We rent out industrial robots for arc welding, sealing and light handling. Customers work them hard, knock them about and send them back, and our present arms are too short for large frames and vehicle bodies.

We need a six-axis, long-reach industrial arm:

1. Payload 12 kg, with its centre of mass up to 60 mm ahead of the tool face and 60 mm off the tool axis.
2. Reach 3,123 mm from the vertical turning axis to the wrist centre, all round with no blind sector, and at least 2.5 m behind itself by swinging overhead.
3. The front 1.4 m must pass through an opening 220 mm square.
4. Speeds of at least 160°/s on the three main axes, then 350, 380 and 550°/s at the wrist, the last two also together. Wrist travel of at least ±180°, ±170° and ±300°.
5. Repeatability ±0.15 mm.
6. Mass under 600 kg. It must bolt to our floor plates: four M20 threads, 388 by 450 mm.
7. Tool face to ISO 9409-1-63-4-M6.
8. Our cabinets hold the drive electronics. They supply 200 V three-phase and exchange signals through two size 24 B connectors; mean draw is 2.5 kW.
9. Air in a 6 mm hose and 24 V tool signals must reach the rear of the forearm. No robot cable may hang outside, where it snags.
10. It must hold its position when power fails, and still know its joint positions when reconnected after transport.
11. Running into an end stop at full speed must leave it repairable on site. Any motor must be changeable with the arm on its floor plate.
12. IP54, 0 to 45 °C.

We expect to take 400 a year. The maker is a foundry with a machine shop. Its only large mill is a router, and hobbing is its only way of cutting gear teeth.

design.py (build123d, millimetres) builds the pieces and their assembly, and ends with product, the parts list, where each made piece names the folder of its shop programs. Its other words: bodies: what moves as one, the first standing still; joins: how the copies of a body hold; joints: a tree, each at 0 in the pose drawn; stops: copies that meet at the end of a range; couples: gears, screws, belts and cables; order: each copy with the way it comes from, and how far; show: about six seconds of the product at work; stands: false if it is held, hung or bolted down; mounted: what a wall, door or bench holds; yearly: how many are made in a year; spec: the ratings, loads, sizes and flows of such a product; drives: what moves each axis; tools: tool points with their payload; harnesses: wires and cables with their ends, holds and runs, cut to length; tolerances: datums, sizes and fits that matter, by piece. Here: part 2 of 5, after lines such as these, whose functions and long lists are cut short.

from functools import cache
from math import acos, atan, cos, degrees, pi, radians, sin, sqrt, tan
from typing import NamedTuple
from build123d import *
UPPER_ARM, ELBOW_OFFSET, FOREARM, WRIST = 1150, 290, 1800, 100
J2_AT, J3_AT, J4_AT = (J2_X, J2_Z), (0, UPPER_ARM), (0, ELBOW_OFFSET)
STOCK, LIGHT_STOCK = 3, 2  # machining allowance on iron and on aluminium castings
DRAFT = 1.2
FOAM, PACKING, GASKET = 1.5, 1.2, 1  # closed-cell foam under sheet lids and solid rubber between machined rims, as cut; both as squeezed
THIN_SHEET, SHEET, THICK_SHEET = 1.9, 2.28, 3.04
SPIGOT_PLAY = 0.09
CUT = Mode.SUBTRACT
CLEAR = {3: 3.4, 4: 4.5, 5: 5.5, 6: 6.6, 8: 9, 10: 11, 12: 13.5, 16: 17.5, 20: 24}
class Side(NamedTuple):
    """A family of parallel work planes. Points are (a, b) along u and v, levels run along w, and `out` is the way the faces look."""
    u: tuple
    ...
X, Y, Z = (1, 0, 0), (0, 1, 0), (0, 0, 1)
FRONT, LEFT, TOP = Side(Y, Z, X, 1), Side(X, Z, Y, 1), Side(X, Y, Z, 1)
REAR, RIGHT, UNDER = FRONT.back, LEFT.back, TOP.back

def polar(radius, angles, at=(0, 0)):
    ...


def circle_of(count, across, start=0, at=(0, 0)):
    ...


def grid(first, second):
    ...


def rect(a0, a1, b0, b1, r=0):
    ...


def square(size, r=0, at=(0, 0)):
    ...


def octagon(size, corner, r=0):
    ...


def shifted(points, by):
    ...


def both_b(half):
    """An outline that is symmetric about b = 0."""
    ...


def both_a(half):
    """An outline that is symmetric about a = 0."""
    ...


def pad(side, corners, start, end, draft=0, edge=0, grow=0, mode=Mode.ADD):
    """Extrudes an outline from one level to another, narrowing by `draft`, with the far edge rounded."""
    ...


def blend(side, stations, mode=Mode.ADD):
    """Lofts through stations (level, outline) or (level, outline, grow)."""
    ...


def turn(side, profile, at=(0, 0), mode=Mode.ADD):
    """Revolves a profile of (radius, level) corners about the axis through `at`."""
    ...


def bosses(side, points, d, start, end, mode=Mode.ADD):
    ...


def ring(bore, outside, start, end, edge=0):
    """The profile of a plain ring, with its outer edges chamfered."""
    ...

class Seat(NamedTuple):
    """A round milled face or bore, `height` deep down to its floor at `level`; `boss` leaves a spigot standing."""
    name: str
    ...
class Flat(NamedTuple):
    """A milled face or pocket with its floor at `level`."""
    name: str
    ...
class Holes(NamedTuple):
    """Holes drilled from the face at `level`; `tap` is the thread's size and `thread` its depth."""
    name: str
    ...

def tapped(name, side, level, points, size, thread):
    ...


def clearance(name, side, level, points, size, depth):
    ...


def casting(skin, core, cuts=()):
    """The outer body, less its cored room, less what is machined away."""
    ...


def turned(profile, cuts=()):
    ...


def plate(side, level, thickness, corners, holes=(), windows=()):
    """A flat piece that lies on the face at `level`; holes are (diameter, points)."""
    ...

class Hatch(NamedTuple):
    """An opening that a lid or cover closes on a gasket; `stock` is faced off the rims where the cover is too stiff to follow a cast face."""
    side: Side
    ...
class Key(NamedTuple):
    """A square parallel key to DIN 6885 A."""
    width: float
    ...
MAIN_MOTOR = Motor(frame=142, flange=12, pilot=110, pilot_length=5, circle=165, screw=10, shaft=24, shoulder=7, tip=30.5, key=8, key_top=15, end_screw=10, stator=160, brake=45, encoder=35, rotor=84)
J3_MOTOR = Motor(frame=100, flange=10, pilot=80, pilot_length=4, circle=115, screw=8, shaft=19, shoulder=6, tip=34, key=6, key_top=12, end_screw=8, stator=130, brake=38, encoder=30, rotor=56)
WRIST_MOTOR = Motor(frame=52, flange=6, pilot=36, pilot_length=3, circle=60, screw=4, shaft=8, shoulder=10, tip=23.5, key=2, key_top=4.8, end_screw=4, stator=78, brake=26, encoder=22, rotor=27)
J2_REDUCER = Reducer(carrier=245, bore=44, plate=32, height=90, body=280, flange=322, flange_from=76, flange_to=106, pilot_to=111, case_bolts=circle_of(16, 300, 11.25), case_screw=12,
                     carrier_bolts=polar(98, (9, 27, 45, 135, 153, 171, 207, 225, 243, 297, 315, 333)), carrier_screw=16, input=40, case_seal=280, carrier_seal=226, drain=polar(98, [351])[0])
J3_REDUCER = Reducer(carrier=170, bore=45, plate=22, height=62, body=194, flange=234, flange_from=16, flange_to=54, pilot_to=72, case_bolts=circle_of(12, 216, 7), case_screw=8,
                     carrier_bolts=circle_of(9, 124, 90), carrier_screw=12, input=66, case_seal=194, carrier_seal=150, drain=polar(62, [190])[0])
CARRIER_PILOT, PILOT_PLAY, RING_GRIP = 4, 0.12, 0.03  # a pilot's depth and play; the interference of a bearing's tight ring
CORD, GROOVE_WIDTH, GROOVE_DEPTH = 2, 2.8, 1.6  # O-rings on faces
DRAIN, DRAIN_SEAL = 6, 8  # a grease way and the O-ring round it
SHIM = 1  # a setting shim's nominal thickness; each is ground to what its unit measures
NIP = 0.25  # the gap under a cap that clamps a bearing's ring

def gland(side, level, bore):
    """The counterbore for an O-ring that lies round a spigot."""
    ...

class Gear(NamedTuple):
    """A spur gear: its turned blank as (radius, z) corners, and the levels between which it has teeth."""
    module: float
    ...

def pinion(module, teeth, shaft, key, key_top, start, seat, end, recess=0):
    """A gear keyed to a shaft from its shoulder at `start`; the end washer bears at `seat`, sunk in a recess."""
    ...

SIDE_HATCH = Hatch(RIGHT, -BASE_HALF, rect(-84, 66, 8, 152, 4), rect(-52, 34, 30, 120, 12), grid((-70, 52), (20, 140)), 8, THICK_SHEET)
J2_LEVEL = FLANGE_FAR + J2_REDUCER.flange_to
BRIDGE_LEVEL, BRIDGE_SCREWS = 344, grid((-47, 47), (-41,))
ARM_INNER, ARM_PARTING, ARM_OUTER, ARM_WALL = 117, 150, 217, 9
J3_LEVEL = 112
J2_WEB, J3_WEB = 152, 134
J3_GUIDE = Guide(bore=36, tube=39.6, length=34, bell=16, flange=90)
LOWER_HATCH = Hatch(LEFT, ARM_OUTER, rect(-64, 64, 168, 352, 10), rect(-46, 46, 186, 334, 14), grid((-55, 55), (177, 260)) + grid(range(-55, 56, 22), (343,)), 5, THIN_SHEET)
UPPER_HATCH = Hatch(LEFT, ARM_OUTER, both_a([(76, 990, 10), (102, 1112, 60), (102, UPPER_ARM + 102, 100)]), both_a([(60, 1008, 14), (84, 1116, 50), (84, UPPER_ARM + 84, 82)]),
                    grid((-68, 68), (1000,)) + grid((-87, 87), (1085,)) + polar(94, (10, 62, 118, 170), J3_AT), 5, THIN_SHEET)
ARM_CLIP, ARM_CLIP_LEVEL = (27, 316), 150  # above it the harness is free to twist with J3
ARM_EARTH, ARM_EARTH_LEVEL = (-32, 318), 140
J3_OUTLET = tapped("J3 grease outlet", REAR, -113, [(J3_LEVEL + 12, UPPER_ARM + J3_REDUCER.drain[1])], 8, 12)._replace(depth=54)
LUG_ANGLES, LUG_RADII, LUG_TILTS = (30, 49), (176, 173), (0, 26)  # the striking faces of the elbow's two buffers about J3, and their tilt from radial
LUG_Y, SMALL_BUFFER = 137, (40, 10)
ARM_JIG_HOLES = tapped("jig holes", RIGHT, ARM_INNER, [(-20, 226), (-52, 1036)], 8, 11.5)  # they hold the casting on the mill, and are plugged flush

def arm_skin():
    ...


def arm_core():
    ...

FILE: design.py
ARM_CUTS = [
    ARM_JIG_HOLES,
    Seat("J2 carrier seat", RIGHT, J2_LEVEL, J2_REDUCER.carrier, 5, fit=True, mouth=J2_LEVEL - CARRIER_PILOT),
    Seat("J3 boss face", RIGHT, J3_LEVEL - CARRIER_PILOT, 232, 4, [J3_AT]),
    Seat("J3 carrier seat", RIGHT, J3_LEVEL, J3_REDUCER.carrier, 5, [J3_AT], fit=True, mouth=J3_LEVEL - CARRIER_PILOT),
    Seat("J2 bolt seats", LEFT, J2_WEB, 27, 6, J2_REDUCER.carrier_bolts),
    Seat("J3 bolt seats", LEFT, J3_WEB, 22, 5, shifted(J3_REDUCER.carrier_bolts, J3_AT)),
    *J3_GUIDE.seating(LEFT, J3_WEB, J3_AT),
    Seat("earth face", LEFT, ARM_EARTH_LEVEL, 24, 4, [ARM_EARTH]),  # masked from the paint
    Seat("J2 grease outlet seat", LEFT, J2_WEB, 22, 6, [J2_REDUCER.drain]),
    tapped("J2 grease outlet", LEFT, J2_WEB, [J2_REDUCER.drain], 8, 12)._replace(depth=29),
    Holes("J3 grease way", RIGHT, J3_LEVEL, shifted([J3_REDUCER.drain], J3_AT), DRAIN, 13),
    J3_OUTLET,
    clearance("J2 carrier bolts", RIGHT, J2_LEVEL, J2_REDUCER.carrier_bolts, 16, 29),
    clearance("J3 carrier bolts", RIGHT, J3_LEVEL, shifted(J3_REDUCER.carrier_bolts, J3_AT), 12, 23),
    LOWER_HATCH.threads("lower lid", 13),
    UPPER_HATCH.threads("upper lid", 8.5),
    tapped("cable clip", LEFT, ARM_CLIP_LEVEL, [ARM_CLIP], 6, 12),
    tapped("earth", LEFT, ARM_EARTH_LEVEL, [ARM_EARTH], 6, 13),
]


def make_upper_arm():
    return casting(arm_skin(), arm_core(), ARM_CUTS)


# ---------------------------------------------------------------- elbow

SLANT = Side((1, -1, 0), Z, (-sqrt(0.5), -sqrt(0.5), 0), 1, (0, -122, 0))  # the lower box's rim; points are (x, z)
J3_CASE_LEVEL = J3_LEVEL - J3_REDUCER.flange_to
J3_MOTOR_ANGLE, J4_MOTOR_ANGLE = 142, 152
J3_MOTOR_AT, J3_MOTOR_LEVEL = polar(102, [J3_MOTOR_ANGLE])[0], -12
J3_BEARING, J3_BEARING_LEVEL, J3_SEAL_LEVEL, J3_WALL = (60, 78, 10), 3, -5, -9
LOWER_BOX, LOWER_BOX_END = rect(-146, 93, -43, 127, 8), -237
LOWER_BOX_HATCH = Hatch(SLANT, 0, rect(-158, 111, -58, 143, 4), rect(-141, 86, -38, 122, 5), grid((-138, -80, -22, 36, 94), (-51, 135)) + [(106, 55)], 6, 4, LIGHT_STOCK)
UPPER_BOX, UPPER_BOX_END = shifted(rect(-103, -23, -60, 86, 4), J4_AT), -256
UPPER_BOX_HATCH = Hatch(REAR, -100, shifted(rect(-116, -10, -74, 104, 4), J4_AT), shifted(rect(-98, -28, -55, 81, 5), J4_AT), shifted(grid((-109.5, -16.5), (-66, 15, 96)), J4_AT), 5, 4, LIGHT_STOCK)
SOCKET_HATCH = Hatch(FRONT, 122, rect(-192, 43, -32, 84, 4), rect(-166, 26, -8, 60, 14), grid((-180, -74, 32), (-20, 72)), 6, SHEET)
TOOL_SOCKET, AIR_OUTLET = (-36, 42), (12, 12)
GEAR_FLANGE = both_a([(0, -138, 300), (82, -130, 30), (114, -92, 30), (114, 92, 30), (82, 130, 30), (0, 138, 300)])
J4_BOLTS = [p for y, z in ((82, 106), (92, 95), (102, 84)) for p in grid((-y, y), (-z, z))]
J4_DOWELS, J4_DOWEL_SLIP = [(-45, 119), (104, -30)], 8.03  # tight in the plate, a slip fit in both castings
PLATE_REAR, PLATE_FRONT, J4_FLANGE = 70, 84, 104
J4_MOTOR_AT = polar(72, [J4_MOTOR_ANGLE])[0]
LUG_SIDES = [Side((c, 0, s), Y, (out * s, 0, -out * c), 1, (x, LUG_Y, z)) for angle, radius, tilt, out in zip(LUG_ANGLES, LUG_RADII, LUG_TILTS, (1, -1))
             for (c, s), (x, z) in zip(polar(1, [angle + tilt]), polar(radius, [angle]))]
LUG_LEVEL, LUG_ROOT, LUG_END = -SMALL_BUFFER[1], 108, 160
J3_GREASE = (33, -5)
ELBOW_TOP, ELBOW_PLUGS = ELBOW_OFFSET + 99, grid((-50, -32, -14), (-80,))
BRACKET_HOLES = grid((14,), (-9, 9))
ELBOW_BRACKET = (30, 0)


def lug_face(k, along):
    point = LUG_SIDES[k].at(LUG_LEVEL, (along, 0))
    return point.X, point.Z, 3


@cache
def elbow_skin():
    with BuildPart() as skin:
        pad(LEFT, [(-150, -45, 4), (SOCKET_HATCH.level, -45, 6), (SOCKET_HATCH.level, 88, 10), (100, 140, 10), (-150, 140, 4)], -235, 14)
        pad(LEFT, [(-84, 60, 4), (90, -45, 4), (SOCKET_HATCH.level, -45, 6), (SOCKET_HATCH.level, 88, 10), (100, 140, 10), (-84, 140, 4)], 14, 54)
        turn(LEFT, [(0, 10), (33, 10), (32, 44, 6), (0, 44)], J3_MOTOR_AT)
        pad(TOP, rect(-159, -142, 20, 53), -55, 140)  # squares off the rim's rear edge
        pad(SLANT, square(900), LOWER_BOX_HATCH.cast_level, 300, mode=CUT)
        pad(SLANT, LOWER_BOX_HATCH.rim, LOWER_BOX_HATCH.cast_level, -18, edge=2)
        pad(RIGHT, square(104, 8, J3_MOTOR_AT), 30, J3_MOTOR_LEVEL - LIGHT_STOCK)
        turn(LEFT, [(0, J3_WALL), (98, J3_WALL, 6), (101, 30, 3), (121, 30, 4), (121, J3_CASE_LEVEL + LIGHT_STOCK), (0, J3_CASE_LEVEL + LIGHT_STOCK)])
        for bolt in J3_REDUCER.case_bolts:
            if bolt[1] < -40:
                turn(LEFT, [(0, 18), (11, 18, 4), (12, 34), (0, 34)], bolt)
        neck = lambda rear, front, near, corner: [(rear, corner - rear, 10), (corner - near, near, 10), (front, near, 14), (front, 53, 14), (rear, 53, 14)]
        blend(TOP, [(130, neck(-84, 96, -126, -119)), (151, neck(-80, 73, -113, -119)), (225, neck(-78, 60, -106, -168))])
        body = shifted(rect(-107, 62, -84, 98, 22), J4_AT)
        pad(FRONT, body, 50, -84, DRAFT, 10)
        pad(TOP, rect(-61, -3, -89, -70, 6), ELBOW_TOP - 8, ELBOW_TOP, 8)
        pad(REAR, UPPER_BOX_HATCH.rim, UPPER_BOX_HATCH.cast_level, -74, edge=2)
        flange = shifted(GEAR_FLANGE, J4_AT)
        blend(FRONT, [(8, flange, -26), (42, flange), (PLATE_REAR + LIGHT_STOCK, flange)])
        # The buffers' lug is a pyramid with a short head over the arm. The forearm and its payload bring 480 J and strike with 100 kN, which is 120 MPa of tension in the head.
        root = lambda rear, crest, tip, tail, heel: [(rear[0], 149, 6), (*crest, 12), (*tip, 6), (*tail, 4), (*heel, 10), (70, 110, 30), (*rear, 6)]
        blend(LEFT, [(44, root((-24, 134), (140, 149), (179, 112), (136, 20), (122, 58))), (88, root((18, 126), (156, 149), (181, 111), (140, 46), (120, 58))),
                     (LUG_ROOT, root((40, 124), (164, 149), (187, 110), (130, 70), (114, 74)))])
        blend(LEFT, [(48, rect(-14, 68, 140, 214, 8)), (LUG_ROOT - 2, rect(38, 67, 140, 204, 6))])  # a web ties it to the gear flange
        pad(LEFT, [(104, -8, 4), (124, -8, 4), (164, 112, 6), (132, 147, 6), (80, 147, 4)], 44.5, J3_CASE_LEVEL - 1)
        head = lambda tip, crest: [lug_face(0, -24), lug_face(0, tip), (*crest, 10), lug_face(1, 21), lug_face(1, -22)]
        blend(LEFT, [(LUG_ROOT - 3, head(38, (162, 148))), (ARM_INNER + 6, head(38, (162, 148))), (LUG_END - 1.5, head(22, (150, 131))), (LUG_END, head(22, (150, 131)), -1.5)])
        for side, start, end in zip(LUG_SIDES, (-21, -19), (33, 17)):  # fillets under its two striking faces
            cove = [(-6, -5), (11, -5), (11, -0.3), (0.3, 0.3, 8), (-0.3, 12), (-6, 12)]
            pad(Side(side.w, Y, side.u, 1, side.origin), shifted(cove, (LUG_LEVEL, LUG_ROOT - LUG_Y)), start, end)
        pad(TOP, [(-25, -104), (42, -113, 2), (46, -100), (-25, -100)], ELBOW_OFFSET + 46, ELBOW_OFFSET + 62)  # rib behind the gear flange
        pad(LEFT, [(60, 148.5, 8), (130, 148.5, 8), (150, 96, 8), (122, 86, 4), (60, 86, 4)], 50, 24, 8, 3)
    return skin.part


@cache
def elbow_core():
    with BuildPart() as core:
        pad(LEFT, [(-141, -36, 5), (111, -36, 6), (111, 86, 8), (94, 124, 8), (-141, 124, 5)], -235, J3_WALL)
        pad(SLANT, square(900), -17, 300, mode=CUT)
        with BuildPart():
            pad(SLANT, LOWER_BOX_HATCH.window, -18, 25)
            pad(LEFT, square(600), J3_WALL, 100, mode=CUT)
        pad(RIGHT, square(104, 8, J3_MOTOR_AT), 30, J3_MOTOR_LEVEL - LIGHT_STOCK, mode=CUT)
        pad(FRONT, SOCKET_HATCH.window, 98, 140)
        pad(TOP, [(-60, -14, 8), (-60, -34, 10), (3, -97, 10), (44, -97, 14), (44, -14, 14)], 116, 140)
        pad(TOP, [(-69, 44, 10), (-69, -24.5, 10), (4.5, -98, 10), (46, -98, 14), (46, 44, 14)], 133, 240)
        pad(FRONT, shifted([(-99, -72, 14), (52, -72, 14), (52, 86, 14), (-99, 86, 23)], J4_AT), 95, -76)
        pad(REAR, UPPER_BOX_HATCH.window, -70, -125)
        pad(TOP, rect(108, 140, 54, 80, 12), 165, 94, 2, 7)  # cores out the buffers' lug
        turn(LEFT, [(0, -20), (25, -20), (25, 15), (87, 15, 2), (88, 40), (94, 40), (94, 80), (0, 80)])
    return core.part


ELBOW_CUTS = [
    Seat("J3 case face", LEFT, J3_CASE_LEVEL, 244, 40),
    Seat("J3 case pilot", LEFT, 38, J3_REDUCER.body, 21, fit=True, mouth=J3_CASE_LEVEL),
    Seat("J3 bearing seat", LEFT, J3_BEARING_LEVEL, J3_BEARING[1], 14, fit=True, mouth=15),  # H7: the outer ring slides in
    Seat("inner ring relief", LEFT, J3_BEARING_LEVEL - 1, 69, 2),
    Seat("J3 seal seat", LEFT, J3_SEAL_LEVEL, 58, 9, fit=True, mouth=J3_BEARING_LEVEL - 1),
    Seat("datum bore", LEFT, J3_WALL - 1, 53, 6, fit=True),
    Flat("J3 motor face", RIGHT, J3_MOTOR_LEVEL, square(110, 9, J3_MOTOR_AT), 3),
    Seat("J3 motor pilot", RIGHT, J3_MOTOR_LEVEL + 5, J3_MOTOR.pilot, 6, [J3_MOTOR_AT], fit=True, mouth=J3_MOTOR_LEVEL),
    Seat("J3 pinion room", RIGHT, 35, 46, 43, [J3_MOTOR_AT]),
    Flat("gear plate face", FRONT, PLATE_REAR, shifted(rect(-124, 124, -140, 148, 9), J4_AT), 6),
    *[LOWER_BOX_HATCH.facing("lower box face", rect(*strip, 9)) for strip in ((-166, 124, -66, -34), (82, 124, -66, 146), (-166, 124, 118, 146), (-166, -137, -66, 146))],  # round the motor's pad
    UPPER_BOX_HATCH.facing("upper box face", shifted(rect(-126, 0, -84, 114, 9), J4_AT)),
    tapped("J3 case bolts", LEFT, J3_CASE_LEVEL, J3_REDUCER.case_bolts, 8, 19),
    tapped("J3 motor screws", RIGHT, J3_MOTOR_LEVEL, J3_MOTOR.bolts(J3_MOTOR_AT), 8, 17),
    tapped("J4 housing bolts", FRONT, PLATE_REAR, shifted(J4_BOLTS, J4_AT), 8, 19),
    Holes("dowels", FRONT, PLATE_REAR, shifted(J4_DOWELS, J4_AT), J4_DOWEL_SLIP, 14, ream=True),
    tapped("cable bracket", RIGHT, J3_WALL, shifted(BRACKET_HOLES, ELBOW_BRACKET), 5, 10),
    tapped("J3 grease port", FRONT, SOCKET_HATCH.level, [J3_GREASE], 8, 12)._replace(depth=38),
    tapped("equipment holes", TOP, ELBOW_TOP, ELBOW_PLUGS, 6, 15.5),
    *[tapped("buffer", side, LUG_LEVEL, [(0, 0)], 8, 12) for side in LUG_SIDES],
    LOWER_BOX_HATCH.threads("lower box", 13),
    UPPER_BOX_HATCH.threads("upper box", 13),
    SOCKET_HATCH.threads("socket plate", 14),
]


def make_elbow_casing():
    return casting(elbow_skin(), elbow_core(), ELBOW_CUTS)


BOX_WALL = 4


@cache
def lower_box_skin():
    with BuildPart() as skin:
        pad(RIGHT, LOWER_BOX, 40, LOWER_BOX_END, 1, 3, grow=2)
        pad(SLANT, square(900), GASKET + 1, -300, mode=CUT)
        pad(SLANT, LOWER_BOX_HATCH.rim, LOWER_BOX_HATCH.seat, LOWER_BOX_HATCH.top())
        LOWER_BOX_HATCH.cover_stock()
    return skin.part


@cache
def lower_box_core():
    with BuildPart() as core:
        pad(RIGHT, [(a, b, 11) for a, b, _ in LOWER_BOX], 40, LOWER_BOX_END + 6.5, 1.4, grow=2 - BOX_WALL)  # the walls thicken toward the end, which feeds them
        pad(SLANT, square(900), -10, -300, mode=CUT)
    return core.part


LOWER_BOX_CUTS = [LOWER_BOX_HATCH.cover_facing(rect(-168, 121, -70, 155, 9)), LOWER_BOX_HATCH.screw_holes()]


def make_lower_box():
    return casting(lower_box_skin(), lower_box_core(), LOWER_BOX_CUTS)


@cache
def upper_box_skin():
    with BuildPart() as skin:
        pad(REAR, UPPER_BOX_HATCH.rim, UPPER_BOX_HATCH.cast_seat, UPPER_BOX_HATCH.top(), 3)
        pad(REAR, [(a, b, 7) for a, b, _ in UPPER_BOX], UPPER_BOX_HATCH.top(), UPPER_BOX_END, 1, 3)
    return skin.part


@cache
def upper_box_core():
    with BuildPart() as core:
        pad(REAR, [(a, b, 10) for a, b, _ in UPPER_BOX], UPPER_BOX_HATCH.level + 5, UPPER_BOX_END + BOX_WALL, 1, 2, grow=0.3 - BOX_WALL)
    return core.part


UPPER_BOX_CUTS = [UPPER_BOX_HATCH.cover_facing(shifted(rect(-126, 0, -84, 114, 9), J4_AT)), UPPER_BOX_HATCH.screw_holes()]


def make_upper_box():
    return casting(upper_box_skin(), upper_box_core(), UPPER_BOX_CUTS)


BRACKET_WIDTH, BRACKET_FOOT, BRACKET_LEG, BRACKET_BEND = 32, 24, 80, 2.5


def make_cable_bracket():
    with BuildPart() as piece:
        pad(LEFT, [(BRACKET_FOOT, 0), (BRACKET_FOOT, THIN_SHEET), (THIN_SHEET, THIN_SHEET, BRACKET_BEND), (THIN_SHEET, BRACKET_LEG), (0, BRACKET_LEG), (0, 0, BRACKET_BEND + THIN_SHEET)], -BRACKET_WIDTH / 2, BRACKET_WIDTH / 2)
        bosses(TOP, BRACKET_HOLES, CLEAR[5], 0, THIN_SHEET, CUT)
    return piece.part


BRIDGE_EYE = 54


def make_cable_bridge():  # its grommet turns with the harness and keeps it off the standing J1 sleeve
    return plate(TOP, BRIDGE_LEVEL, THICK_SHEET, both_a([(55, -47, 4), (55, -33, 4), (34, -24, 8), (34, 34, 33)]), [(CLEAR[5], BRIDGE_SCREWS), (BRIDGE_EYE, [(0, 0)])])


# ---------------------------------------------------------------- J4 drive

J4_REAR_BEARING, J4_FRONT_BEARING, J4_BEARING = 124, 219, (80, 125, 22)
J4_HOUSING_END, J4_CAP_END, TUBE_ROOT, TUBE_PILOT = 246, 270, 284, 84
HUB_SPIGOT = (TUBE_PILOT - SPIGOT_PLAY) / 2
ROOT_SPIGOT, END_SPIGOT = 7, 6  # they reach through an O-ring into each end of the tube
CAP_SCREWS = circle_of(8, 176, 22.5)
GEARHEAD_SCREWS, GEARHEAD_LENGTH, GEARHEAD_PILOT, GEARHEAD_TIP = circle_of(4, 68, 45), 56, 36, 29
# The gearhead is screwed to the flange of an eccentric bush. With the gear case shut, the flange is swung by its ears until the J4 gears have 0.02 to 0.03 of backlash
# (under 2 minutes of arc), and clamped from the dry side. Its slots allow 4 degrees each way; 0.4 along a slot changes the backlash by 0.01
BUSH_D, BUSH_THROW, BUSH_FLANGE, BUSH_SPIGOT, BUSH_SWING = 44, 1.5, 8, 6, 2.9
BUSH_OFFSET, = polar(BUSH_THROW, [J4_MOTOR_ANGLE - 90])
BUSH_AT, = shifted([BUSH_OFFSET], J4_MOTOR_AT)
BUSH_SCREWS = grid((-9, 9), (-39, 39))
PLATE_SCREW_SEAT, GEAR_CASE_SCREWS = PLATE_REAR + 7, [(30, 118), (-30, -118), (103, 40), (-103, -40)]  # they keep the gear case shut, and its mesh set, off the robot
J4_OIL_PORTS, J4_BRACKET = tapped("oil plugs", FRONT, J4_FLANGE, [(-76, 80), (76, -80)], 8, 14), (22, 0)
ROOT_BOLTS = polar(59, [45 + 90 * k + a for k in range(4) for a in (-14, 0, 14)])
ROOT_DOWEL, END_DOWEL, TUBE_DOWEL_SLIP = (0, 59), (0, 53), 6.1  # they clock the tube
HUB_SCREWS = circle_of(6, 60)

J4_PLATE_STOCK = 15.88
J4_PLATE_CUTS = [
    Flat("rear face", REAR, PLATE_REAR, rect(-126, 126, -150, 150, 9), 2),
    gland(REAR, PLATE_REAR, BUSH_D)._replace(points=[BUSH_AT]),
    Seat("bush seat", REAR, PLATE_FRONT + 1, BUSH_D, 17, [BUSH_AT], fit=True, mouth=PLATE_REAR + GROOVE_DEPTH),
    Seat("counterbores", REAR, PLATE_SCREW_SEAT, 11, 8, GEAR_CASE_SCREWS),
    Seat("cable way", REAR, PLATE_FRONT + 1, 44, 17),
    Seat("seal seat", REAR, PLATE_REAR + 8, 52, 9, fit=True, mouth=PLATE_REAR),
    clearance("housing bolts", REAR, PLATE_REAR, J4_BOLTS, 8, 15),
    clearance("case screws", REAR, PLATE_REAR, GEAR_CASE_SCREWS, 6, 15),
    tapped("bush screws", REAR, PLATE_REAR, shifted(BUSH_SCREWS, J4_MOTOR_AT), 5, 9.5),  # blind, as oil stands behind the plate
    Holes("dowels", REAR, PLATE_REAR, J4_DOWELS, 8, 16, ream=True),
    tapped("cable bracket", REAR, PLATE_REAR, shifted(BRACKET_HOLES, J4_BRACKET), 5, 9.5),
    Flat("front face", FRONT, PLATE_FRONT, rect(-126, 126, -150, 150, 9), 2),
]


def j4_plate_blank():
    return plate(FRONT, PLATE_REAR - 1, J4_PLATE_STOCK, GEAR_FLANGE)


def make_j4_plate():
    return casting(j4_plate_blank(), None, J4_PLATE_CUTS)


@cache
def j4_housing_skin():
    with BuildPart() as skin:
        pad(FRONT, GEAR_FLANGE, PLATE_FRONT - LIGHT_STOCK, J4_FLANGE, DRAFT, 3)
        turn(FRONT, [(0, 100), (102, 100), (101, 116, 10), (88, 126, 12), (83, 226, 3), (97, 229, 3), (97, J4_HOUSING_END + LIGHT_STOCK), (0, J4_HOUSING_END + LIGHT_STOCK)])
        for side, reach in ((TOP, 111), (LEFT, 134)):  # four ribs
            pad(side, both_b([(100, reach, 0), (107, reach, 3), (205, 80, 0)]), -8, 8)
    return skin.part


@cache
def j4_housing_core():
    with BuildPart() as core:
        turn(FRONT, [(0, 60), (95, 60), (94, 108, 3), (57, 108), (57, 126), (60, 128), (60, 152), (73, 158, 4), (70, 206, 4), (60, 213), (60, 270), (0, 270)])
        for hand in (1, -1):
            pad(FRONT, [(hand * y, hand * z, r) for y, z, r in ((-66, 56, 5), (-90, 80, 9), (-76, 94, 9), (-52, 70, 5))], 62, 93, 3)
    return core.part


J4_HOUSING_CUTS = [
    Flat("plate face", REAR, PLATE_FRONT, rect(-126, 126, -150, 150, 9), 3),
    clearance("bolts", REAR, PLATE_FRONT, J4_BOLTS, 8, 21),
    Holes("dowels", REAR, PLATE_FRONT, J4_DOWELS, J4_DOWEL_SLIP, 13, ream=True),
    tapped("case screws", REAR, PLATE_FRONT, GEAR_CASE_SCREWS, 6, 11),
    Seat("cap face", FRONT, J4_HOUSING_END, 212, 3),
    gland(FRONT, J4_HOUSING_END, J4_BEARING[1]),
    Seat("bearing bore", FRONT, J4_REAR_BEARING, J4_BEARING[1] - 0.04, 124, fit=True, mouth=J4_HOUSING_END - GROOVE_DEPTH),  # the housing is heated to fit the rings, and the cap clamps them
    tapped("cap screws", FRONT, J4_HOUSING_END, CAP_SCREWS, 6, 13),
    J4_OIL_PORTS,
]


def make_j4_housing():
    return casting(j4_housing_skin(), j4_housing_core(), J4_HOUSING_CUTS)


J4_BEARING_END = J4_FRONT_BEARING + J4_BEARING[2]
J4_SEAL_LEVEL, J4_TRACK = J4_CAP_END - 11, 257  # the ground track begins 2 before the seal and 4 before its lip
J4_CAP = [(55, J4_BEARING_END), (61.9, J4_BEARING_END), (62.45, J4_BEARING_END + 0.6), (62.45, J4_HOUSING_END), (64.6, J4_HOUSING_END), (65.3, J4_HOUSING_END + NIP), (97, J4_HOUSING_END + NIP),
          (97, J4_CAP_END - 2), (95, J4_CAP_END), (80.6, J4_CAP_END), (80, J4_CAP_END - 1), (80, J4_SEAL_LEVEL), (75, J4_SEAL_LEVEL), (73, 254), (55, 254)]
J4_CAP_CUTS = [clearance("screws", TOP, J4_CAP_END, CAP_SCREWS, 6, 25)]

J4_HUB = [(16, 68), (17, 66), (19, 66), (20, 68), (20, 125), (39, 125), (40, 127), (40, J4_BEARING_END), (46, J4_BEARING_END), (46, J4_TRACK - 1.5), (69, J4_TRACK - 1.5), (70, J4_TRACK), (70, TUBE_ROOT), (HUB_SPIGOT, TUBE_ROOT),
          (HUB_SPIGOT, TUBE_ROOT + ROOT_SPIGOT - 1), (41, TUBE_ROOT + ROOT_SPIGOT), (19, TUBE_ROOT + ROOT_SPIGOT), (16, TUBE_ROOT + ROOT_SPIGOT - 3)]
J4_HUB_CUTS = [tapped("tube bolts", TOP, TUBE_ROOT, ROOT_BOLTS, 8, 19), tapped("gear screws", UNDER, 125, HUB_SCREWS, 6, 13), Holes("dowel", TOP, TUBE_ROOT, [ROOT_DOWEL], 6, 10, ream=True)]
# The two spacers are ground to one length together, so that the matched bearings, back to back, keep their own preload
J4_OUTER_SPACER = ring(113, 124.8, J4_REAR_BEARING + J4_BEARING[2], J4_FRONT_BEARING, 0.5)
J4_INNER_SPACER = ring(80.2, 90, J4_REAR_BEARING + J4_BEARING[2], J4_FRONT_BEARING, 0.5)


def swing_slot(at):
    """A slot for a bush screw, square to the line from the spigot's axis."""
    out = (Vector(at) - Vector(BUSH_OFFSET)).normalized()
    return [(at[0] + a * out.X - b * out.Y, at[1] + a * out.Y + b * out.X, r) for a, b, r in rect(-2.9, 2.9, -BUSH_SWING - 2.6, BUSH_SWING + 2.6, 2.8)]


J4_BUSH = both_b([(-31, 32, 6), (-17, 48, 8), (17, 48, 8), (31, 32, 6)])
J4_BUSH_CUTS = [
    Flat("gearhead face", UNDER, -BUSH_FLANGE, square(120, 9), 2),
    gland(UNDER, -BUSH_FLANGE, GEARHEAD_PILOT),
    Seat("spigot end", TOP, BUSH_SPIGOT, 124, 2),
    Seat("plate face and spigot", TOP, 0, 124, BUSH_SPIGOT + 1, [BUSH_OFFSET], boss=BUSH_D - 0.02, fit=True, mouth=BUSH_SPIGOT),
    Seat("gearhead bore", UNDER, BUSH_SPIGOT + 1.5, GEARHEAD_PILOT, 17, fit=True, mouth=GROOVE_DEPTH - BUSH_FLANGE),
    *[Flat("slot", TOP, -BUSH_FLANGE - 0.5, swing_slot(at), BUSH_FLANGE + 1) for at in BUSH_SCREWS],
    clearance("gearhead screws", TOP, 0, GEARHEAD_SCREWS, 5, BUSH_FLANGE + 0.5),
    Holes("counterbores", TOP, 0, GEARHEAD_SCREWS, 9.5, 5.3, flat=True),
]


def j4_bush_blank():
    return plate(TOP, -BUSH_FLANGE - 1, J4_PLATE_STOCK, J4_BUSH)


# Gears
J1_GEAR_SCREWS, J3_GEAR_SCREWS = circle_of(6, 108), circle_of(6, 84)
J1_PINION = pinion(2, 24, MAIN_MOTOR.shaft, MAIN_MOTOR.key, MAIN_MOTOR.key_top, MAIN_MOTOR.shoulder, 31, 44, recess=32)
J3_PINION = pinion(1.5, 26, J3_MOTOR.shaft, J3_MOTOR.key, J3_MOTOR.key_top, J3_MOTOR.shoulder, 34.5, 45, recess=26)
J4_BACKLASH = 0.01
J4_PINION = Gear(1.5, 24, 15, 35, [(7, 5.5), (7.5, 5), (15, 5), (15, 15), (19.5, 15), (19.5, 35), (10, 35), (10, GEARHEAD_TIP + 0.5), (7, GEARHEAD_TIP + 0.5)], 14, (5, 9.2), backlash=J4_BACKLASH)
WRIST_PINION = pinion(1, 24, WRIST_MOTOR.shaft, WRIST_MOTOR.key, WRIST_MOTOR.key_top, WRIST_MOTOR.shoulder, 24, 24)
WRIST_GEAR = pinion(1, 30, WRIST_MOTOR.shaft, WRIST_MOTOR.key, WRIST_MOTOR.key_top, 0, 10, 10)
WRIST_GEAR = WRIST_GEAR._replace(profile=[(4, -4.5), (4.5, -5), (6.8, -5), (6.8, 0), (16, 0), (16, 10), (4, 10)])
J1_GEAR = Gear(2, 97, 0, 16, [(45, 0.6), (45.6, 0), (99, 0), (99, 16), (83, 16), (79, 9), (45, 9)], 90, cuts=[clearance("screws", TOP, 9, J1_GEAR_SCREWS, 6, 10)])
J3_GEAR = Gear(1.5, 110, 0, 14, [(33, 0.6), (33.6, 0), (84, 0), (84, 14), (72, 14), (68, 7), (33, 7)], 66, cuts=[clearance("screws", TOP, 7, J3_GEAR_SCREWS, 5, 8)])
J4_GEAR = Gear(1.5, 72, 86, 104, [(20.02, 96), (37, 96), (37, 86), (55.5, 86), (55.5, 104), (46, 104), (46, J4_REAR_BEARING), (20.6, J4_REAR_BEARING), (20.02, J4_REAR_BEARING - 0.6)], 40.04,
               cuts=[clearance("screws", TOP, J4_REAR_BEARING, HUB_SCREWS, 6, 29)], backlash=J4_BACKLASH)
J1_SLEEVE = [(30, 0), (32, 0), (32.525, 1), (32.525, 162), (31.5, 165), (30.5, 165), (29, 162), (29, 2)]
J3_SLEEVE = [(21, 0), (22, 0), (22.525, 1), (22.525, 120), (21.8, 122), (21, 122), (20, 120), (20, 2)]

# ---------------------------------------------------------------- forearm

TUBE_END, TUBE_D, TUBE_BORE = 1165, 113, 98
ROOT_FLANGE, END_FLANGE = TUBE_ROOT + 14, TUBE_END - 14
END_BOLTS = polar(54, [45 + 90 * k + a for k in range(4) for a in (-11, 11)])
TUBE_PADS = [(400, 0), (515, 0), (925, 0)]


@cache
def tube_skin():
    r = TUBE_D / 2
    with BuildPart() as skin:
        turn(FRONT, [(0, TUBE_ROOT - LIGHT_STOCK), (76, TUBE_ROOT - LIGHT_STOCK), (76, 318, 40), (r, 425, 200), (r, 1070, 400), (60, 1140), (63, END_FLANGE - 4, 4), (63, TUBE_END + LIGHT_STOCK), (0, TUBE_END + LIGHT_STOCK)])
        with BuildPart(mode=Mode.PRIVATE) as pockets:
            blend(FRONT, [(ROOT_FLANGE, rect(-25, 25, 48.5, 100, 9)), (335, rect(-25, 25, 49, 100, 9)), (430, rect(-20, 20, 58, 100, 9))])
            blend(FRONT, [(END_FLANGE, rect(-21, 21, 45.5, 100, 7)), (1105, rect(-21, 21, 46, 100, 7)), (1040, rect(-18, 18, 58, 100, 7))])
        add([pockets.part.rotate(Axis.X, 45 + 90 * k) for k in range(4)], mode=CUT)
        pad(TOP, rect(384, 536, -15, 15, 8), 45, 67, 6, 2)
        pad(TOP, rect(908, 944, -15, 15, 8), 45, 67, 10, 2)
    return skin.part


@cache
def tube_core():
    with BuildPart() as core:
        turn(FRONT, [(0, TUBE_ROOT - 25), (39, TUBE_ROOT - 25), (39, 335), (TUBE_BORE / 2, 430), (TUBE_BORE / 2, 1030), (38, 1100), (38, TUBE_END + 25), (0, TUBE_END + 25)])
    return core.part


TUBE_CUTS = [
    Seat("root face", REAR, TUBE_ROOT, 170, 3),
    gland(REAR, TUBE_ROOT, TUBE_PILOT),
    Seat("hub pilot", REAR, TUBE_ROOT + ROOT_SPIGOT + 1, TUBE_PILOT, ROOT_SPIGOT + 2, fit=True, mouth=TUBE_ROOT + GROOVE_DEPTH),
    Seat("end face", FRONT, TUBE_END, 144, 3),
    gland(FRONT, TUBE_END, TUBE_PILOT),
    Seat("housing pilot", FRONT, TUBE_END - END_SPIGOT - 1, TUBE_PILOT, END_SPIGOT + 2, fit=True, mouth=TUBE_END - GROOVE_DEPTH),
    clearance("root bolts", REAR, TUBE_ROOT, ROOT_BOLTS, 8, 15),
    Holes("root dowel", REAR, TUBE_ROOT, [ROOT_DOWEL], TUBE_DOWEL_SLIP, 10, ream=True),
    Holes("end dowel", FRONT, TUBE_END, [END_DOWEL], TUBE_DOWEL_SLIP, 10, ream=True),
    clearance("end bolts", FRONT, TUBE_END, END_BOLTS, 8, 15),
    tapped("equipment holes", TOP, 67, TUBE_PADS, 6, 10),
]


def make_forearm_tube():
    return casting(tube_skin(), tube_core(), TUBE_CUTS)


NECK_START, HOUSING_FLANGE, HOUSING_END, WRIST_ROOT = TUBE_END - FOREARM, -171, -160, -149
NECK_SPIGOT = NECK_START - END_SPIGOT
COVER_LEAN, FRONT_COVER_CROWN = 4, 15
COVER_SIDE = Side((1, -tan(radians(COVER_LEAN)), 0), Z, (-sin(radians(COVER_LEAN)), -cos(radians(COVER_LEAN)), 0), 1, (0, -99, 0))  # points are (x, z)
FRONT_HATCH = Hatch(COVER_SIDE, 0, both_b([(-452, 36, 14), (-432, 58, 14), (-178, 58, 3)]), both_b([(-438, 28, 8), (-424, 42, 8), (-190, 42, 8)]), grid((-398, -342, -280, -214), (-52, 52)), 5, 5, LIGHT_STOCK)
ROOT_SECTION = both_b([(-104, 57, 9), (-20, 57, 14), (36, 20, 14)])
NEAR_BOLTS, FAR_BOLTS = grid((-95,), (-47, 0, 47)), grid((-12,), (-38, 38)) + grid((23,), (-11, 11))
WRIST_DOWELS = [(5, 27), (-2, -22)]
NECK_PAD, NECK_PLUGS = 73, [(-586, 0), (-526, 0)]
LEAK_PORT, LEAK_PORT_LEVEL = (-290, -62), -61  # the plug of the leak test
FRONT_CLIP, FRONT_CLIP_LEVEL = (-415, -24), 10
COVER_BOSS, COVER_BOSSES_END = 14, -300  # where the rim is thin, bosses keep the cover's screw holes blind


@cache
def front_housing_skin():
    with BuildPart() as skin:
        section = both_b([(-110, 57.5, 3), (-6, 63, 14), (38, 26, 14)])
        blend(FRONT, [(-474, both_b([(-60, 34, 3), (-6, 48, 14), (36, 22, 14)])), (-456, both_b([(-110, 36, 3), (-6, 60, 14), (38, 26, 14)])), (-434, section), (-232, section), (-226, both_b([(-110, 57.5, 3), (-24, 62, 14), (37, 24, 14)])),
                      (-170, both_b([(-110, 57.5, 3), (-24, 62, 14), (37, 23, 14)]))])
        pad(COVER_SIDE, square(1200), FRONT_HATCH.cast_level, 60, mode=CUT)
        pad(FRONT, both_b([(-104, 58, 9), (-22, 61, 14), (37.5, 22, 14)]), HOUSING_FLANGE, HOUSING_END + LIGHT_STOCK)
        turn(FRONT, [(0, NECK_SPIGOT - 2), (45, NECK_SPIGOT - 2), (45, NECK_START - LIGHT_STOCK), (63, NECK_START - LIGHT_STOCK), (63, -584, 4), (57, -576, 6), (56, -470, 8), (44, -458), (0, -458)])
        pad(TOP, rect(-598, -512, -17, 17, 6), 45, NECK_PAD, 4, 2)
        turn(TOP, [(0, LEAK_PORT_LEVEL), (7, LEAK_PORT_LEVEL), (11, -57), (0, -57)], LEAK_PORT)
    return skin.part


@cache
def front_housing_core():
    with BuildPart() as core:
        room = both_b([(-84, 35, 3), (-64, 54.5, 4), (-25, 54.5, 8), (30, 19, 8)])
        blend(FRONT, [(-452, both_b([(-56, 28, 3), (-50, 34, 4), (-10, 40, 8), (28, 18, 8)])), (-425, room), (-186, room)])
        pad(COVER_SIDE, square(1200), -6, 60, mode=CUT)
        pad(COVER_SIDE, FRONT_HATCH.window, -16, 20)
        pad(FRONT, both_b([(-79, 38, 3), (-65, 52.5, 4), (-25, 52.5, 6)]), -200, -140)
        turn(FRONT, [(0, NECK_START - 25), (35, NECK_START - 25), (35, -606), (48, -580), (48, -484), (27, -466), (27, -440), (0, -440)])
        pad(RIGHT, square(20, 5, FRONT_CLIP), 36, FRONT_CLIP_LEVEL, mode=CUT)
        for x, z in FRONT_HATCH.points:
            if x < COVER_BOSSES_END:
                pad(COVER_SIDE, rect(x - 7, x + 7, z * 0.87, z * 1.2, 6), -4, -COVER_BOSS, DRAFT, 2, mode=CUT)
    return core.part


FRONT_HOUSING_CUTS = [
    Seat("spigot end", REAR, NECK_SPIGOT, 108, 3),
    Seat("tube face and spigot", REAR, NECK_START, 144, END_SPIGOT + 1, boss=TUBE_PILOT - SPIGOT_PLAY, fit=True, mouth=NECK_SPIGOT),
    tapped("tube bolts", REAR, NECK_START, END_BOLTS, 8, 18),
    Holes("tube dowel", REAR, NECK_START, [END_DOWEL], 6, 10, ream=True),
    Flat("wrist face", FRONT, HOUSING_END, rect(-116, 50, -72, 72, 9), 3),
    Flat("motor flange room", FRONT, HOUSING_END - 27, rect(-81, -23, -54.5, 54.5, 4.8), 28),
    tapped("far bolts", FRONT, HOUSING_END, FAR_BOLTS, 8, 18),
    clearance("near bolts", FRONT, HOUSING_END, NEAR_BOLTS, 6, 12),
    Holes("wrist dowels", FRONT, HOUSING_END, WRIST_DOWELS, 5.03, 9, ream=True),
    FRONT_HATCH.facing("cover face", rect(-482, -173, -72, 72, 9)),
    tapped("equipment holes", TOP, NECK_PAD, NECK_PLUGS, 6, 11),
    tapped("leak test port", UNDER, LEAK_PORT_LEVEL, [LEAK_PORT], 6, 10),
    tapped("cable clip", RIGHT, FRONT_CLIP_LEVEL, [FRONT_CLIP], 6, 12),
    FRONT_HATCH.threads("cover screws", 7.5),
]


def make_front_housing():
    return casting(front_housing_skin(), front_housing_core(), FRONT_HOUSING_CUTS)


@cache
def front_cover_skin():
    with BuildPart() as skin:
        blend(COVER_SIDE, [(FRONT_HATCH.cast_seat, FRONT_HATCH.rim), (7, both_b([(-451, 35.5, 14), (-431.5, 57.5, 14), (-178.3, 57.5, 3)])), (12, both_b([(-446, 33, 14), (-429, 53, 14), (-178.6, 53, 3)])),
                           (FRONT_COVER_CROWN, both_b([(-436, 28, 14), (-423, 43, 14), (-179, 43, 3)]))])
        for x, z in FRONT_HATCH.points:
            pad(COVER_SIDE, rect(x - 8, x + 8, z * 0.89, z * 1.4, 6), 20, FRONT_HATCH.top(), 3, mode=CUT)
    return skin.part


@cache
def front_cover_core():
    with BuildPart() as core:
        pad(COVER_SIDE, FRONT_HATCH.window, -8, 10.5, 5, 3)
    return core.part


FRONT_COVER_CUTS = [FRONT_HATCH.cover_facing(rect(-462, -168, -68, 68, 9)), FRONT_HATCH.screw_holes()]


def make_front_cover():
    return casting(front_cover_skin(), front_cover_core(), FRONT_COVER_CUTS)


# ---------------------------------------------------------------- wrist

BODY_INNER, BODY_OUTER, COVER_SEAT, WRIST_FLANGE = -49, -104, -97, -136
# The gear train inside the wrist
PINION_AXES = [(-78, 27), (-80, -27)]
WRIST_MOTORS = shifted(PINION_AXES, ((WRIST_PINION.teeth + WRIST_GEAR.teeth) / 2, 0))
# Each hypoid pinion runs in two taper roller bearings, face to face: a shim under the front cup sets the mesh, a ring nut on the rear cup the preload
GEAR_FLOOR, CARTRIDGE_END, PINION_BEARING = -132, -68, (15, 35, 11.75)
FRONT_CUP, REAR_CUP, RING_NUT_THREAD = CARTRIDGE_END - SHIM, GEAR_FLOOR + 5, (36, 1.5)
J5_BEARING, J5_BEARING_LEVEL, CHAMBER = (50, 66, 8), -55, 84
J5_BEARING_END, J5_SEAL, SEAL_FACE, HEAD_SIDE = J5_BEARING_LEVEL - J5_BEARING[2], (55, 63, 5), -47, -46
J5_FLOOR = J5_BEARING_END + NIP
# The J5 pinion also runs in a needle bearing close behind its teeth
NOSE_BEARING, NOSE_BEARING_LEVEL = (13, 19, 12), -41
# The trunnion passes through the shim, which it centres, into a recess of the ring gear. Twelve screws at 3 kN clamp the bearing; four slotted spring dowels, which give to the holes' scatter, carry the torque, 940 N each at the peak
TRUNNION_END, J5_GEAR_BACK, TRUNNION_DOWELS = J5_BEARING_END - 2, 70.8, circle_of(4, 42.5)
CLAMP_SCREWS, TRUNNION_SCREWS = circle_of(8, 75, 22.5), circle_of(12, 42.5, 15)
GEAR_ROOM = both_b([(-88, 9.5, 4), (-98.5, 15.5, 5), (-98.5, 36.5, 5), (-86.5, 45.5, 5), (-36, 45.5, 14)])
WRIST_COVER = [(-62, -28, 8), (-30, -54, 10), (28, -57, 10), (61, -27, 10), (61, 19, 10), (28, 53, 10), (-32, 52, 10), (-62, 28, 8)]
WRIST_COVER_SCREWS = [(-27, 43), (-45, 27), (-45, -27), (-26, -44), (24, -49), (54, -24), (54, 15), (24, 45)]
WRIST_COVER_BOLTS, OIL_PLUG, SIGHT_GLASS = [(35, 34), (49, -4), (34, -36)], (-29, 0), (3, 30)
COVER_FACE, COVER_SPIGOT, COVER_BEARING = COVER_SEAT - 8, COVER_SEAT + 4, (15, 24, 5)


@cache
def wrist_body_skin():
    with BuildPart() as skin:
        side = [(-150, -55, 7), (-30, -55, 60), (29, -58, 12), (62, -28, 12), (62, 20, 12), (29, 55, 12), (-150, 55, 7)]
        pad(RIGHT, side, -88, BODY_OUTER, DRAFT, 5)
        pad(RIGHT, side, -88, BODY_INNER, 4, 3)
        turn(LEFT, [(0, BODY_INNER - 2), (39, BODY_INNER - 2), (38, SEAL_FACE + 1.5), (0, SEAL_FACE + 1.5)])
        pad(FRONT, ROOT_SECTION, WRIST_ROOT - LIGHT_STOCK, WRIST_FLANGE)
        blend(FRONT, [(WRIST_FLANGE - 1, rect(-103, -20, -56, 56, 9)), (-124, rect(-102, -30, -54.5, 54.5, 9)), (-112, rect(-100, -44, -53, 53, 9)), (-92, rect(-98, -50, -51, 51, 9))])
    return skin.part


@cache
def wrist_body_core():
    with BuildPart() as core:
        turn(LEFT, [(0, -120), (40, -120), (39, J5_FLOOR - LIGHT_STOCK), (28.5, J5_FLOOR - LIGHT_STOCK), (28, -35), (0, -35)])
    return core.part


WRIST_BODY_CUTS = [
    Flat("cover face", RIGHT, COVER_SEAT, [(-64, -29, 9), (-14, -72, 9), (76, -72, 9), (76, 70, 9), (-14, 70, 9), (-64, 29, 9)], 9),
    Seat("gear chamber", RIGHT, J5_FLOOR, CHAMBER, 36, fit=True, mouth=COVER_SEAT + GROOVE_DEPTH),
    gland(RIGHT, COVER_SEAT, CHAMBER),
    Seat("bearing seat", RIGHT, J5_BEARING_LEVEL, J5_BEARING[1], 9, fit=True, mouth=J5_FLOOR),
    Seat("bearing shoulder", RIGHT, SEAL_FACE - 4, 60.5, 6),
    Seat("seal boss", LEFT, SEAL_FACE, 84, 3),
    Seat("seal seat", LEFT, SEAL_FACE - J5_SEAL[2], J5_SEAL[1], 7, fit=True, mouth=SEAL_FACE),
    tapped("clamp ring", RIGHT, J5_FLOOR, CLAMP_SCREWS, 3, 7),
    tapped("cover screws", RIGHT, COVER_SEAT, WRIST_COVER_SCREWS, 4, 6.2),
    tapped("cover bolts", RIGHT, COVER_SEAT, WRIST_COVER_BOLTS, 5, 10),
    Flat("root face", REAR, WRIST_ROOT, rect(-116, 48, -69, 69, 9), 3),
    Flat("spur gear room", REAR, GEAR_FLOOR, GEAR_ROOM, 24),
    Holes("pinion ways", REAR, GEAR_FLOOR, PINION_AXES, 14.5, 110),
    Seat("cartridge bores", REAR, CARTRIDGE_END, PINION_BEARING[1], CARTRIDGE_END - GEAR_FLOOR + 1, PINION_AXES, fit=True),
    Seat("cage reliefs", REAR, CARTRIDGE_END + 1.5, 29, 2, PINION_AXES),
    Holes("needle bearing seat", REAR, CARTRIDGE_END, PINION_AXES[:1], NOSE_BEARING[1] - RING_GRIP, NOSE_BEARING_LEVEL + 1 - CARTRIDGE_END, ream=True),
    Holes("ring nuts", REAR, GEAR_FLOOR, PINION_AXES, PINION_BEARING[1], 10, tap=RING_NUT_THREAD[0], thread=7.5, flat=True, pitch=RING_NUT_THREAD[1], bored=True),
    tapped("near bolts", REAR, WRIST_ROOT, NEAR_BOLTS, 6, 15),
    clearance("far bolts", REAR, WRIST_ROOT, FAR_BOLTS, 8, 14),
    Holes("dowels", REAR, WRIST_ROOT, WRIST_DOWELS, 5, 9, ream=True),
]


def make_wrist_body():
    return casting(wrist_body_skin(), wrist_body_core(), WRIST_BODY_CUTS)


MOTOR_PLATE_STOCK = 12.7
MOTOR_PLATE_LEVEL = (HOUSING_END + WRIST_ROOT - MOTOR_PLATE_STOCK) / 2
MOTOR_PLATE_CUTS = [
    Flat("motor face", REAR, HOUSING_END, rect(-116, 48, -69, 69, 9), 2),
    Seat("motor pilots", REAR, WRIST_ROOT + 1, WRIST_MOTOR.pilot, 13, WRIST_MOTORS, fit=True, mouth=HOUSING_END),
    tapped("motor screws", REAR, HOUSING_END, [p for at in WRIST_MOTORS for p in WRIST_MOTOR.bolts(at)], 4, 7.1),  # blind, as oil stands behind the plate
    clearance("near bolts", REAR, HOUSING_END, NEAR_BOLTS, 6, 12.5),
    clearance("far bolts", REAR, HOUSING_END, FAR_BOLTS, 8, 12.5),
    Holes("dowels", REAR, HOUSING_END, WRIST_DOWELS, 5.03, 13, ream=True),
    Flat("wrist face", FRONT, WRIST_ROOT, rect(-116, 48, -69, 69, 9), 2),
]


def motor_plate_blank():
    return plate(FRONT, MOTOR_PLATE_LEVEL, MOTOR_PLATE_STOCK, ROOT_SECTION)


def make_motor_plate():
    return casting(motor_plate_blank(), None, MOTOR_PLATE_CUTS)


@cache
def wrist_cover_skin():
    with BuildPart() as skin:
        pad(RIGHT, WRIST_COVER, COVER_SPIGOT + 1.5, COVER_FACE, 4, 2.5)
    return skin.part


WRIST_COVER_CUTS = [
    Seat("spigot end", LEFT, COVER_SPIGOT, 156, 3),
    Seat("joint face and spigot", LEFT, COVER_SEAT, 156, 5, boss=CHAMBER - SPIGOT_PLAY, fit=True, mouth=COVER_SPIGOT),
    Seat("bearing seat", LEFT, COVER_SEAT - 3 - SHIM, COVER_BEARING[1] - RING_GRIP / 2, 9, fit=True, mouth=COVER_SPIGOT),
    clearance("screws", LEFT, COVER_SEAT, WRIST_COVER_SCREWS, 4, 9),
    clearance("bolts", LEFT, COVER_SEAT, WRIST_COVER_BOLTS, 5, 9),
    tapped("oil plug", LEFT, COVER_SPIGOT, [OIL_PLUG], 6, 14.5),
    Holes("sight glass", LEFT, COVER_SPIGOT, [SIGHT_GLASS], 14.5, 18, tap=16, thread=15.5, pitch=1.5),
    Seat("counterbores", RIGHT, COVER_FACE + 3, 8, 4, WRIST_COVER_SCREWS),
]


def make_wrist_cover():
    return casting(wrist_cover_skin(), None, WRIST_COVER_CUTS)


CLAMP_THICK, CLAMP_SEAT = 4, 2.4
CLAMP_RING = [*ring(60.5, CHAMBER - 0.4, 0, CLAMP_THICK, 0.3)[:-1], (34.2, CLAMP_THICK), (30.25, 1.7)]  # coned, to clear the ring gear's web
CLAMP_RING_CUTS = [clearance("screws", TOP, CLAMP_THICK, CLAMP_SCREWS, 3, 5), Holes("counterbores", TOP, CLAMP_THICK, CLAMP_SCREWS, 6, CLAMP_THICK - CLAMP_SEAT, flat=True)]


def make_clamp_ring():
    return turned(CLAMP_RING, CLAMP_RING_CUTS)


RING_NUT = [(14.5, 0), (17.3, 0), (18, 0.7), (18, 5.3), (17.3, 6), (10, 6), (10, 2), (14.5, 2)]
RING_NUT_CUTS = [Holes("spanner holes", TOP, 6, circle_of(4, 25), 3, 4.5)]


def make_pinion_ring_nut():
    return turned(RING_NUT, RING_NUT_CUTS)


# Hardened and plunge ground for the J5 seal's lip, and shrunk onto the head's trunnion
SEAL_SLEEVE = [(24.975, 0.5), (25.5, 0), (27.5, 0), (27.5, 7), (26.75, 9), (24.975, 9)]


def make_j5_seal_sleeve():
    return turned(SEAL_SLEEVE)


HEAD_FACE, HEAD_REAR, HEAD_BORE = 50, -25, 69
HEAD_FLANGE = octagon(94, 11, 3)
HEAD_HOLES = grid((43,), (-19, 19))
J6_SCREWS = grid((-30, 30), (-41, 41)) + grid((-41, 41), (-30, 30))
J6_BEARING, J6_BEARING_LEVEL, J6_HOUSING_END = (60, 76, 8), 54, 87
CROSS_BEARING_LEVEL = -45


@cache
def head_skin():
    with BuildPart() as skin:
        pad(FRONT, HEAD_FLANGE, HEAD_FACE + LIGHT_STOCK, 36, edge=2)
        turn(FRONT, [(0, HEAD_REAR - LIGHT_STOCK), (39, HEAD_REAR - LIGHT_STOCK, 6), (40.5, 40), (40.5, J6_BEARING_LEVEL + LIGHT_STOCK), (0, J6_BEARING_LEVEL + LIGHT_STOCK)])
        pad(RIGHT, both_b([(-38, 24, 8), (-18, 45, 8), (42, 45, 3)]), -46, -28, DRAFT, 2)
        bosses(RIGHT, [(0, 0)], 55, -40, TRUNNION_END - LIGHT_STOCK)
    return skin.part


@cache
def head_core():
    with BuildPart() as core:
        turn(FRONT, [(0, -45), (19, -45), (19, -16), (32, -16), (32.5, 75), (0, 75)])
    return core.part


HEAD_CUTS = [
    Seat("spigot end", FRONT, J6_BEARING_LEVEL, 100, 3),
    Seat("housing face and spigot", FRONT, HEAD_FACE, 138, 5, boss=J6_BEARING[1] - SPIGOT_PLAY, fit=True, mouth=J6_BEARING_LEVEL),
    Seat("gear room", FRONT, -18, HEAD_BORE, 74),
    Seat("rear seal seat", FRONT, -22, 47, 5, fit=True, mouth=-18),
    Seat("shaft way", FRONT, HEAD_REAR - 3, 42, 7),
    tapped("housing screws", FRONT, HEAD_FACE, J6_SCREWS, 4, 9),
    Seat("rear face", REAR, HEAD_REAR, 56, 3),
    Seat("trunnion end", RIGHT, TRUNNION_END, 78, 4),
    Seat("trunnion", RIGHT, HEAD_SIDE, 92, 20, boss=J5_BEARING[0], fit=True, mouth=TRUNNION_END),
    Seat("pinion way", RIGHT, -28, 33.4, 38),
    Seat("cross shaft bearing", RIGHT, CROSS_BEARING_LEVEL, 35, 21, fit=True),
    tapped("ring gear screws", RIGHT, TRUNNION_END, TRUNNION_SCREWS, 3, 9.2),
    Holes("ring gear dowels", RIGHT, TRUNNION_END, TRUNNION_DOWELS, 4, 12),
    tapped("equipment holes", TOP, 47, HEAD_HOLES, 4, 6),
]


def make_wrist_head():
    return casting(head_skin(), head_core(), HEAD_CUTS)


J6_BEARING_END = J6_BEARING_LEVEL + J6_BEARING[2]
J6_GLAND = HEAD_FACE + GROOVE_DEPTH
J6_JOINT, J6_BORE, J6_COVER_SCREWS, J6_PLUG, J6_PLUG_LEVEL = 76, 71, circle_of(12, 85, 15), (0, 68), 45.5
J6_HOUSING = [(38, J6_GLAND + 0.6), (38.6, J6_GLAND), (38 + GROOVE_WIDTH, J6_GLAND), (38 + GROOVE_WIDTH, HEAD_FACE + NIP), (55.5, HEAD_FACE + NIP), (55.5, HEAD_FACE + 5), (46.5, HEAD_FACE + 5), (46.5, J6_JOINT - 0.5), (46, J6_JOINT),
              (J6_BORE / 2 + GROOVE_WIDTH, J6_JOINT), (J6_BORE / 2 + GROOVE_WIDTH, J6_JOINT - GROOVE_DEPTH), (J6_BORE / 2, J6_JOINT - GROOVE_DEPTH), (J6_BORE / 2, J6_BEARING_END), (38, J6_BEARING_END)]
J6_HOUSING_CUTS = [*[Flat("flange flat", UNDER, HEAD_FACE + 5.5, corners, 7) for hand in (1, -1) for corners in (rect(hand * 47, hand * 68, -42, 42, 8), rect(-42, 42, hand * 47, hand * 68, 8))],
                   clearance("screws", UNDER, HEAD_FACE + NIP, J6_SCREWS, 4, 6), tapped("cover screws", TOP, J6_JOINT, J6_COVER_SCREWS, 3, 6),
                   Holes("plug seat", LEFT, 46.5, [J6_PLUG], 11, 46.5 - J6_PLUG_LEVEL, flat=True), tapped("oil plug", LEFT, J6_PLUG_LEVEL, [J6_PLUG], 6, 12)]
J6_COVER_FACE = J6_JOINT + 3.5
J6_SEAL_COVER = [(33.5, J6_JOINT - 4), (34.9, J6_JOINT - 4), (35.47, J6_JOINT - 3.4), (35.47, J6_JOINT), (46.5, J6_JOINT), (46.5, J6_COVER_FACE - 0.5), (46, J6_COVER_FACE), (39.5, J6_COVER_FACE), (39.5, J6_HOUSING_END),
                 (38, J6_HOUSING_END), (37.5, J6_HOUSING_END - 1), (37.5, 79), (33.5, 79)]
J6_SEAL_COVER_CUTS = [clearance("screws", UNDER, J6_JOINT, J6_COVER_SCREWS, 3, 4.5)]

KEY, RING_GEAR_KEY = Key(4, 16), Key(5, 18)
BEVEL_HUB_END, BEVEL_SCREW_LEVEL, BEVEL_KEY_FLOOR, BEVEL_KEY_LEVEL = 32, 26, 19.5, 23
LOCK_THREAD, LOCK_THREAD_START, LOCK_THREAD_END, LOCK_RELIEF = (50, 1.5), BEVEL_HUB_END + SHIM, 50.5, (23.8, J6_BEARING_LEVEL + 0.5)
# Tool face to ISO 9409-1-63-4-M6
TOOL_FLANGE = [(17.5, -23), (18.3, -24), (19.4, -24), (20, -22.5), (20, 11), (21.5, 11), (22.008, 12), (22.008, LOCK_THREAD_START), (24, LOCK_THREAD_START), (25, LOCK_THREAD_START + 1), (25, LOCK_THREAD_END),
               (LOCK_RELIEF[0], LOCK_THREAD_END), LOCK_RELIEF, (29.4, LOCK_RELIEF[1]), (30, LOCK_RELIEF[1] + 0.6), (30, J6_BEARING_END),
               (32, J6_BEARING_END), (32.5, J6_BEARING_END + 1.5), (32.5, 88), (40, 88), (40, WRIST - 1), (39, WRIST), (20.5, WRIST), (20, WRIST - 0.5), (20, WRIST - 6), (17.5, WRIST - 6)]
TOOL_FLANGE_CUTS = [tapped("tool screws", TOP, WRIST, circle_of(4, 63, 45), 6, 8), Holes("pin hole", TOP, WRIST, [(0, 31.5)], 6, 8, ream=True),
                    KEY.seat(FRONT, BEVEL_KEY_FLOOR, BEVEL_KEY_LEVEL),
                    Holes("set screw flat", REAR, -22, [(0, BEVEL_SCREW_LEVEL)], 8, 1, flat=True)]
# The lock nut clamps the J6 bearing's inner ring, and so holds the flange in
LOCK_NUT_START = 42
J6_LOCK_NUT = ring(LOCK_THREAD[0], 64.6, LOCK_NUT_START, J6_BEARING_LEVEL, 0.5)
J6_LOCK_NUT_CUTS = [Holes("spanner holes", UNDER, LOCK_NUT_START, circle_of(4, 57.5), 4, 4)]

# The J6 cross shaft lies on the J5 axis, z from the wrist centre outward; gear seats k6, keyseats to DIN 6885
J6_GEAR_HUB = 72
CROSS_SHAFT = [(0, 25), (5.5, 25), (6.005, 25.5), (6.005, 45.3), (8, 45.3), (8.5, 45.8), (8.5, 55), (10.5, 55), (10.5, J6_GEAR_HUB - SHIM), (7.505, J6_GEAR_HUB - SHIM), (7.505, 94), (7.5, 95), (7.5, 99.5), (7, 100), (0, 100)]
# At the peak of 15 N m the bevel pinion's two keys, counted as one and a half, bear 93 MPa, and the ring gear's key 77
PINION_KEYS, RING_KEY = (3.5, 35), (4.5, 83)  # floor and middle of each keyseat
CROSS_SHAFT_CUTS = [KEY.seat(FRONT, *PINION_KEYS), KEY.seat(REAR, *PINION_KEYS), RING_GEAR_KEY.seat(FRONT, *RING_KEY), tapped("end screw", UNDER, CROSS_SHAFT[0][1], [(0, 0)], 4, 8)]
BEVEL_TOE = 24.5


# ---------------------------------------------------------------- lids, gaskets, gears and turned pieces

def make_side_plate():
    return SIDE_HATCH.lid()
